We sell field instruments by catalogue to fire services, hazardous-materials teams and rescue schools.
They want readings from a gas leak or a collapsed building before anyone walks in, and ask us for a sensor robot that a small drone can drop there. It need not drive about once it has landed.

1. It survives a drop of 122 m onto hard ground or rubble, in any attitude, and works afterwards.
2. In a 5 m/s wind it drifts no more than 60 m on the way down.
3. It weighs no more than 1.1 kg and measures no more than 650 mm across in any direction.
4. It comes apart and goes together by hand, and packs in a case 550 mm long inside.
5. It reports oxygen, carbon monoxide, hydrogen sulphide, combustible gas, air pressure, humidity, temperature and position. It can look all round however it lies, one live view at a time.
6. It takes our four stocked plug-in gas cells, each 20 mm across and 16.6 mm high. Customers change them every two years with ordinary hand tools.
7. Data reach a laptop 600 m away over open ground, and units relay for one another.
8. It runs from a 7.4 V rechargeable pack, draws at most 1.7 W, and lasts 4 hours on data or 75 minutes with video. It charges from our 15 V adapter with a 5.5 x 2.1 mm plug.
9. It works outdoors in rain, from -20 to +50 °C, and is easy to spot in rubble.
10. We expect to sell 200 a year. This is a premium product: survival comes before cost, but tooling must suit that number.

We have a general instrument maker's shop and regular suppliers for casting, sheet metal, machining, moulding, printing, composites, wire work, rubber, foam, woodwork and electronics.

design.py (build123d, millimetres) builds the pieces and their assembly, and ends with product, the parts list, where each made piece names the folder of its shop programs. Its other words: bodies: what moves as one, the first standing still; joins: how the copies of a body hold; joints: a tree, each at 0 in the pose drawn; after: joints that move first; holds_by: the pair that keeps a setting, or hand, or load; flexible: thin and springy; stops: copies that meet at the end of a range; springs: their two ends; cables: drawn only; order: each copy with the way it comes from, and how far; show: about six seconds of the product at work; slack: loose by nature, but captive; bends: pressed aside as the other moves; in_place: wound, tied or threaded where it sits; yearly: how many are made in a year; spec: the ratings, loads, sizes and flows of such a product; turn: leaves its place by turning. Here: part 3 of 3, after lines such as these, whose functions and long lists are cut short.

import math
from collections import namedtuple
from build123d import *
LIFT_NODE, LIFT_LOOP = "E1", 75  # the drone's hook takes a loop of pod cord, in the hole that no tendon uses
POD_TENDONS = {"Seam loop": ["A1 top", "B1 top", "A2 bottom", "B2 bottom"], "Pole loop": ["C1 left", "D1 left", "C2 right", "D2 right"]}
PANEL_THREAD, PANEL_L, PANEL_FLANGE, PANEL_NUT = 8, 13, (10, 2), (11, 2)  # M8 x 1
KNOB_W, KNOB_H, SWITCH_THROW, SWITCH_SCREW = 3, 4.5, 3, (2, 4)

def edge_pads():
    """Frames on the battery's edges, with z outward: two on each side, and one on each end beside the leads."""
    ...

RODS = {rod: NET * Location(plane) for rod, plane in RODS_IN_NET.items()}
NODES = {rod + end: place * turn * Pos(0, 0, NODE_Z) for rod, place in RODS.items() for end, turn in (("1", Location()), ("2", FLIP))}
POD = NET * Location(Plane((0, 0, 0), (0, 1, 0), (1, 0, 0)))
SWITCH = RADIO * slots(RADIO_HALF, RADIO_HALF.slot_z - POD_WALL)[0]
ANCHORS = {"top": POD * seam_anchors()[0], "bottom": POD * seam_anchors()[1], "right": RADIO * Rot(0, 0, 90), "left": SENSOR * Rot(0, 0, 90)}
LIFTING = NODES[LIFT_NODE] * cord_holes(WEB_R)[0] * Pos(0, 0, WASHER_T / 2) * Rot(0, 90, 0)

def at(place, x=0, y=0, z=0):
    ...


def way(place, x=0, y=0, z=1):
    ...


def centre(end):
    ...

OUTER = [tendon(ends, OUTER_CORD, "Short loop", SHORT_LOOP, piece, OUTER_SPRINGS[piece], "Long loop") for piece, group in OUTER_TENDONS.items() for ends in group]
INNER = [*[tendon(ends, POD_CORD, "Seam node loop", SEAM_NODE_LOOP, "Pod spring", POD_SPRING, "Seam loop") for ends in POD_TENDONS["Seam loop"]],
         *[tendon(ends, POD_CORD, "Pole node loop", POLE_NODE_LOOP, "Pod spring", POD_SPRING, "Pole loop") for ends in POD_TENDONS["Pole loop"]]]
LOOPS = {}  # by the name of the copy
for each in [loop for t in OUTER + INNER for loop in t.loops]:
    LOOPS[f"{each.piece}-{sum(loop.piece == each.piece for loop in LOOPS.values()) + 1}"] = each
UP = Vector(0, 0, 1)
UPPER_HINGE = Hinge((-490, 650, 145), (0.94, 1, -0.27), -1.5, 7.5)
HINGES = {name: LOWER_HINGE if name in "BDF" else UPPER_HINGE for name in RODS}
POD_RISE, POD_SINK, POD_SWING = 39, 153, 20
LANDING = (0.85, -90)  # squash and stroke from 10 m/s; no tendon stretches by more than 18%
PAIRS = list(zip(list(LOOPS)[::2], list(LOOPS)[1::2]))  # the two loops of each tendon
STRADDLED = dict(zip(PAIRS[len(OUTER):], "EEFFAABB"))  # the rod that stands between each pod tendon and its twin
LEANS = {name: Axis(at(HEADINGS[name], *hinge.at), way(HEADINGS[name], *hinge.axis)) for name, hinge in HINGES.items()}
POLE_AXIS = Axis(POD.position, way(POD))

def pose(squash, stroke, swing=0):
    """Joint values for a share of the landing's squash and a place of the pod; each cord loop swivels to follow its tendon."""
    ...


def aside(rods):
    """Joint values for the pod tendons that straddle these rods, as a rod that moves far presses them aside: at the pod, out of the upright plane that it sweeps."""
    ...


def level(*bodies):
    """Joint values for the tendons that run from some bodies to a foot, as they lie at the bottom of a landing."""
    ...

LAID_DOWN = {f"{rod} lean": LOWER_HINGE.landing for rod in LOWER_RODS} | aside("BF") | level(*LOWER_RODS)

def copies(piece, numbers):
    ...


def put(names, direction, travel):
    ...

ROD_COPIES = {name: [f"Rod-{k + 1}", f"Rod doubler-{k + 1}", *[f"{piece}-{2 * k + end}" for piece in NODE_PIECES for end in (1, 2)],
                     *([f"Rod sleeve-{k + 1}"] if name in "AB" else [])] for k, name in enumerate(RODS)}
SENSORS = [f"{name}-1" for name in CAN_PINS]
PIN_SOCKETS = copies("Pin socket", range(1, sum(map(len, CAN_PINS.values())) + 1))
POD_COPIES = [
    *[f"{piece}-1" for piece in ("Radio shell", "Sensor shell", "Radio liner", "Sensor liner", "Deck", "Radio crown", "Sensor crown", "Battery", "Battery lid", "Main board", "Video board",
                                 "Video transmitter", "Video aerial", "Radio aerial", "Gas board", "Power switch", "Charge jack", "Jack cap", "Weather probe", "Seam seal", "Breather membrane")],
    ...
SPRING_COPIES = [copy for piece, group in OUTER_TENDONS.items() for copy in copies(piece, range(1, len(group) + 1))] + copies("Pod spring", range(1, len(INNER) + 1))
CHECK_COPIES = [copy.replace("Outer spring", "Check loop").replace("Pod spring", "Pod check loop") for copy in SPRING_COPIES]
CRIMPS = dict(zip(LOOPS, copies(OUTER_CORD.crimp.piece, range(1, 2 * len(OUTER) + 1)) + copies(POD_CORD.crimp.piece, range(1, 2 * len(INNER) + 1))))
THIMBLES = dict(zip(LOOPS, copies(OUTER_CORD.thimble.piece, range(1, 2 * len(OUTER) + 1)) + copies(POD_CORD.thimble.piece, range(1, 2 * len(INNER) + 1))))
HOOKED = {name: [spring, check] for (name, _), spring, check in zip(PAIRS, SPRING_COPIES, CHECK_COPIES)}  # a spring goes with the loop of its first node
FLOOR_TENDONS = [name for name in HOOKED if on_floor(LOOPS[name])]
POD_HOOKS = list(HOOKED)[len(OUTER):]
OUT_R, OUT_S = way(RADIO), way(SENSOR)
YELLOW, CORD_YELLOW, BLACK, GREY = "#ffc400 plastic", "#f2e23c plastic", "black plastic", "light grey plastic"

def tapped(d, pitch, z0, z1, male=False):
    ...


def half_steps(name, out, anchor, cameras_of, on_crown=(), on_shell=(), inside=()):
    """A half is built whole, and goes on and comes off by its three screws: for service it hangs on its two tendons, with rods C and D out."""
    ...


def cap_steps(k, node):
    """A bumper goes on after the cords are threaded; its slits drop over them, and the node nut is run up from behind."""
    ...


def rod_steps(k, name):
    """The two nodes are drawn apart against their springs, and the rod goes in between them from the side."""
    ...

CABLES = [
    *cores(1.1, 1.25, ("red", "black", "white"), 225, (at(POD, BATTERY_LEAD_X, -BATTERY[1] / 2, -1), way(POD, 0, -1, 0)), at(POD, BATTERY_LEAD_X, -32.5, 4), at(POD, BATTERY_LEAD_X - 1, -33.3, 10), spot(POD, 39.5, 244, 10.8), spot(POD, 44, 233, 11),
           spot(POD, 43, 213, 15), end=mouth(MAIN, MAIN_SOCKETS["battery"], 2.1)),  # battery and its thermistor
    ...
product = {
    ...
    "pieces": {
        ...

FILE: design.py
        "Weather probe": {"bought": "pressure, humidity and temperature probe 3.3 V, I2C, sealed M8 body with filter cap and plug lead", "finish": GREY, "grams": 1.5,
                          "threads": [tapped(PANEL_THREAD, 1, 0, -8, male=True)]},
        "Panel nut, thread lock": {"bought": "panel nut M8 x 1, 11 across flats", "material": "brass", "finish": "nickel", "grams": 0.9, "threads": [tapped(PANEL_THREAD, 1, 0, PANEL_NUT[1])]},
    },
    "bodies": {"floor tendons": [copy for name in FLOOR_TENDONS for copy in HOOKED[name]],
               **{"rod " + name: ROD_COPIES[name] for name in RODS}, "pod": POD_COPIES, "slider": ["Switch slider-1"],
               **{name: [name, CRIMPS[name], THIMBLES[name], *([] if name in FLOOR_TENDONS + POD_HOOKS else HOOKED.get(name, []))] for name in LOOPS},
               **{HOOKED[name][0]: HOOKED[name] for name in POD_HOOKS}, "Lifting loop-1": ["Lifting loop-1"]},
    "joins": [
        *[[f"Rod doubler-{k}", f"Rod-{k}", "glue"] for k in range(1, len(RODS) + 1)],
        *[[f"Rod insert-{k}", f"Rod-{(k + 1) // 2}", "glue"] for k in range(1, len(NODES) + 1)],
        *[[f"O-ring-{k}", f"Rod insert-{k}", "press"] for k in range(1, len(NODES) + 1)],
        *[[f"Rod sleeve-{k}", f"Rod-{k}", "press"] for k in (1, 2)],
        *[[crimp, name, "crimp"] for name, crimp in CRIMPS.items()],
        *[[name, thimble, "tie"] for name, thimble in THIMBLES.items()],
        *[[spacer, "Deck-1", "glue"] for spacer in copies("Spacer", (1, 2, 3))],
        # The brass inserts are knurled, and go in hot
        *[[f"Insert-{k}", "Deck-1" if k < 9 else "Sensor crown-1", "press"] for k in range(1, 12)],
        *[[f"Screw plug-{k}", "Radio shell-1" if k < 4 else "Sensor shell-1", "press"] for k in range(1, 7)],
        ["Jack cap-1", "Charge jack-1", "press"],
        *[[socket, "Gas board-1", "solder"] for socket in PIN_SOCKETS],
        ["Video transmitter-1", "Video board-1", "solder"],
        *[[f"Vent membrane-{k}", "Sensor shell-1", "weld"] for k in (1, 2)],
        *[[gasket, "Sensor crown-1", "glue"] for gasket in copies("Vent gasket", (1, 2)) + copies("Sensor gasket", range(1, 5))],
        ["Breather membrane-1", "Radio shell-1", "weld"],
        *[[pad, "Battery-1", "glue"] for pad in copies("Battery pad", (1, 2)) + copies("Edge pad", range(1, 7))],
        ["Video aerial-1", "Deck-1", "glue"], ["Radio aerial-1", "Radio crown-1", "glue"],
    ],
    "joints": [
        *[{"name": f"rod {name} lean", "type": "hinge", "on": "floor tendons", "moves": "rod " + name, "at": axis.position, "axis": axis.direction,
           "range": [HINGES[name].rebound, HINGES[name].landing], "after": aside(name) | level("rod " + name) | (LAID_DOWN if HINGES[name] is UPPER_HINGE else {})} for name, axis in LEANS.items()],
        {"name": "pod", "type": "turn-slide", "on": "floor tendons", "moves": "pod", "at": POD.position, "axis": UP, "about": POLE_AXIS.direction,
         "range": {"slide": [-POD_SINK, POD_RISE], "turn": [-POD_SWING, POD_SWING]}, "after": aside(RODS) | LAID_DOWN | level("pod")},
        {"name": "power", "type": "slide", "on": "pod", "moves": "slider", "at": SWITCH.position, "axis": way(SWITCH, 1, 0, 0), "range": [0, SWITCH_THROW],
         "holds_by": ["Switch slider-1", "Power switch-1"]},
        # A cord loop bends and slides in its hole
        *[{"name": f"{name} swivel", "type": "ball", "on": loop.body, "moves": name, "at": loop.place.position, "axis": way(loop.place), "slack": True} for name, loop in LOOPS.items()],
        {"name": "Lifting loop-1 swivel", "type": "ball", "on": "rod " + LIFT_NODE[0], "moves": "Lifting loop-1", "at": LIFTING.position, "axis": way(LIFTING), "slack": True},
        # A pod spring hangs loose on its node loop
        *[{"name": f"{HOOKED[name][0]} hook", "type": "ball", "on": name, "moves": HOOKED[name][0], "at": at(LOOPS[name].place, z=LOOPS[name].length), "axis": way(LOOPS[name].place),
           "slack": True} for name in POD_HOOKS],
    ],
    "springs": [{"copy": copy, **{end: [name, at(LOOPS[name].place, z=LOOPS[name].length)] for end, name in zip(("from", "to"), pair)}} for pair in PAIRS for copy in HOOKED[pair[0]]],
    "stops": [{"joint": "pod.slide", "at": POD_RISE, "between": ["Sensor shell-1", "Rod sleeve-1"]}],  # below, the check loops arrest the pod; its range is run to the floor
    # A pod tendon straddles a rod, which presses it aside when the pod moves far; a loop bends round its washer's rim or its eye, and there against its twin.
    "bends": [*[[pair[0], f"Cord washer-{list(NODES).index(ends[:2]) + 1}"] for pair, ends in zip(STRADDLED, sum(POD_TENDONS.values(), []))],
              *[[pair[1], f"Anchor eye-{list(ANCHORS).index(ends[3:]) + 1}"] for pair, ends in zip(STRADDLED, sum(POD_TENDONS.values(), []))],
              *[copies(piece, twins) for piece in POD_TENDONS for twins in ((1, 2), (3, 4))], *[[f"Seam loop-{k}", f"Rod-{rod}"] for k, rod in zip(range(1, 5), (5, 5, 6, 6))],
              *[[f"Pole loop-{k}", f"{host}-{rod}"] for k, rod in zip(range(1, 5), (1, 1, 2, 2)) for host in ("Rod", "Rod sleeve")]],
    "cables": CABLES,
    "order": [
        {"put": ["Deck-1"]},
        put(copies("Insert", range(1, 5)), OUT_R, 20), put(copies("Insert", range(5, 9)), OUT_S, 20), put(copies("Spacer", (1, 2, 3)), OUT_R, 35), put("Seam seal-1", OUT_R, 35),
        *[step for k, end in ((1, "top"), (2, "bottom")) for step in (
            put(f"Anchor eye-{k}", way(ANCHORS[end]), 30), {"put": [f"Anchor nut, thread lock-{k}"], "path": [way(ANCHORS[end]) * -6.2, OUT_S * 30]})],
        put("Video aerial-1", OUT_S, 30),
        {"group": "battery", "steps": [{"put": ["Battery-1"]}, put("Battery pad-1", OUT_R, 10), put("Battery pad-2", OUT_S, 10),
                                       *[put(f"Edge pad-{k + 1}", way(POD * place), 10) for k, place in enumerate(edge_pads())]]},
        put("@battery", OUT_S, 40), put("Battery lid-1", OUT_S, 30),
        {"group": "video board", "steps": [{"put": ["Video board-1"]}, put("Video transmitter-1", OUT_S, 10)]}, put("@video board", OUT_S, 30),
        put(copies("Lid screw, thread lock", range(1, 5)), OUT_S, 20), put("Main board-1", OUT_R, 30), put(copies("Board screw, thread lock", range(1, 5)), OUT_R, 20),
        *half_steps("Radio", OUT_R, 3, 1, on_crown=[put("Radio aerial-1", OUT_S, 35)], on_shell=[put("Breather membrane-1", OUT_S, 70)], inside=[
            put(["Power switch-1", "Switch slider-1"], OUT_S, 50), put(copies("Switch screw, thread lock", (1, 2)), OUT_R, 15), put(["Charge jack-1", "Weather probe-1"], OUT_R, 25),
            put(copies("Panel nut, thread lock", (1, 2)), OUT_S, 45), put("Jack cap-1", OUT_R, 15)]),
        *half_steps("Sensor", OUT_S, 4, 4, on_shell=[put(copies("Vent membrane", (1, 2)), OUT_R, 70)],
                    on_crown=[put(copies("Insert", (9, 10, 11)), OUT_R, 15), put(copies("Vent gasket", (1, 2)), OUT_S, 15), put(copies("Sensor gasket", range(1, 5)), OUT_R, 35)],
                    inside=[{"group": "gas board", "steps": [{"put": ["Gas board-1"]}, put(PIN_SOCKETS, OUT_S, 10), put(SENSORS, OUT_S, 15)]}, put("@gas board", OUT_R, 40),
                            put(copies("Board screw, thread lock", (5, 6, 7)), OUT_R, 15)]),
        # The net is made slack on the bench, round bare washers, thimbles and the pod, each loop to length on two pins; the rods go in last. It is drawn here in its final shape
        *[put(f"Cord washer-{k + 1}", way(node), 20) for k, node in enumerate(NODES.values())],
        {"put": SPRING_COPIES, "in_place": "threaded"}, {"put": list(THIMBLES.values()), "in_place": "threaded"}, {"put": CHECK_COPIES, "in_place": "threaded"},
        *[{"put": list(LOOPS)[k::4], "in_place": "threaded"} for k in range(4)],
        {"put": list(CRIMPS.values()), "in_place": "threaded"},
        {"put": ["Lifting loop-1"], "in_place": "threaded"},
        *[step for k, node in enumerate(NODES.values()) for step in cap_steps(k + 1, node)],
        *[step for k, name in enumerate(RODS) for step in rod_steps(k + 1, name)],
    ],
    "show": [
        {"move": {"power": SWITCH_THROW}, "seconds": 0.6},
        {"move": pose(0.4, -45), "seconds": 0.5}, {"move": pose(*LANDING), "seconds": 0.5}, {"move": pose(0.4, -45), "seconds": 0.5}, {"move": pose(-0.1, 22, 6), "seconds": 0.7},
        {"move": pose(0.3, -35, -12), "seconds": 0.9}, {"move": pose(-0.05, 12, 12), "seconds": 0.8}, {"move": pose(0, 0), "seconds": 0.8},
        {"light": True, "seconds": 0.8},
    ],
    "spec": {"grams": 1100, "volts": 7.4, "watts": 1.7, "run_hours": 1.25, "use": "outdoor", "celsius": [-20, 50],
             # peaks of a few milliseconds, in the worst landing from the rated height; for so short a time the core bears 48 MPa
             "loads": [{"on": "Cord washer-1", "newtons": 900, "way": way(OUTER[0].place), "at": OUTER[0].loops[0].place.position},
                       {"on": "Cord washer-3", "newtons": 1800, "way": way(INNER[1].place), "at": INNER[1].loops[0].place.position},
                       {"on": "Anchor eye-1", "newtons": 2800, "way": way(ANCHORS["top"]), "at": centre("top")},
                       {"on": "Anchor eye-3", "newtons": 2800, "way": way(ANCHORS["right"]), "at": centre("right")},
                       {"on": "Anchor eye-4", "newtons": 2800, "way": way(ANCHORS["left"]), "at": centre("left")},
                       # the steady force that bends a rod as far as the pod's worst blow
                       {"on": "Rod-3", "newtons": 1300, "way": way(RODS["C"], 1, 0, 0), "at": RODS["C"].position}]},
}
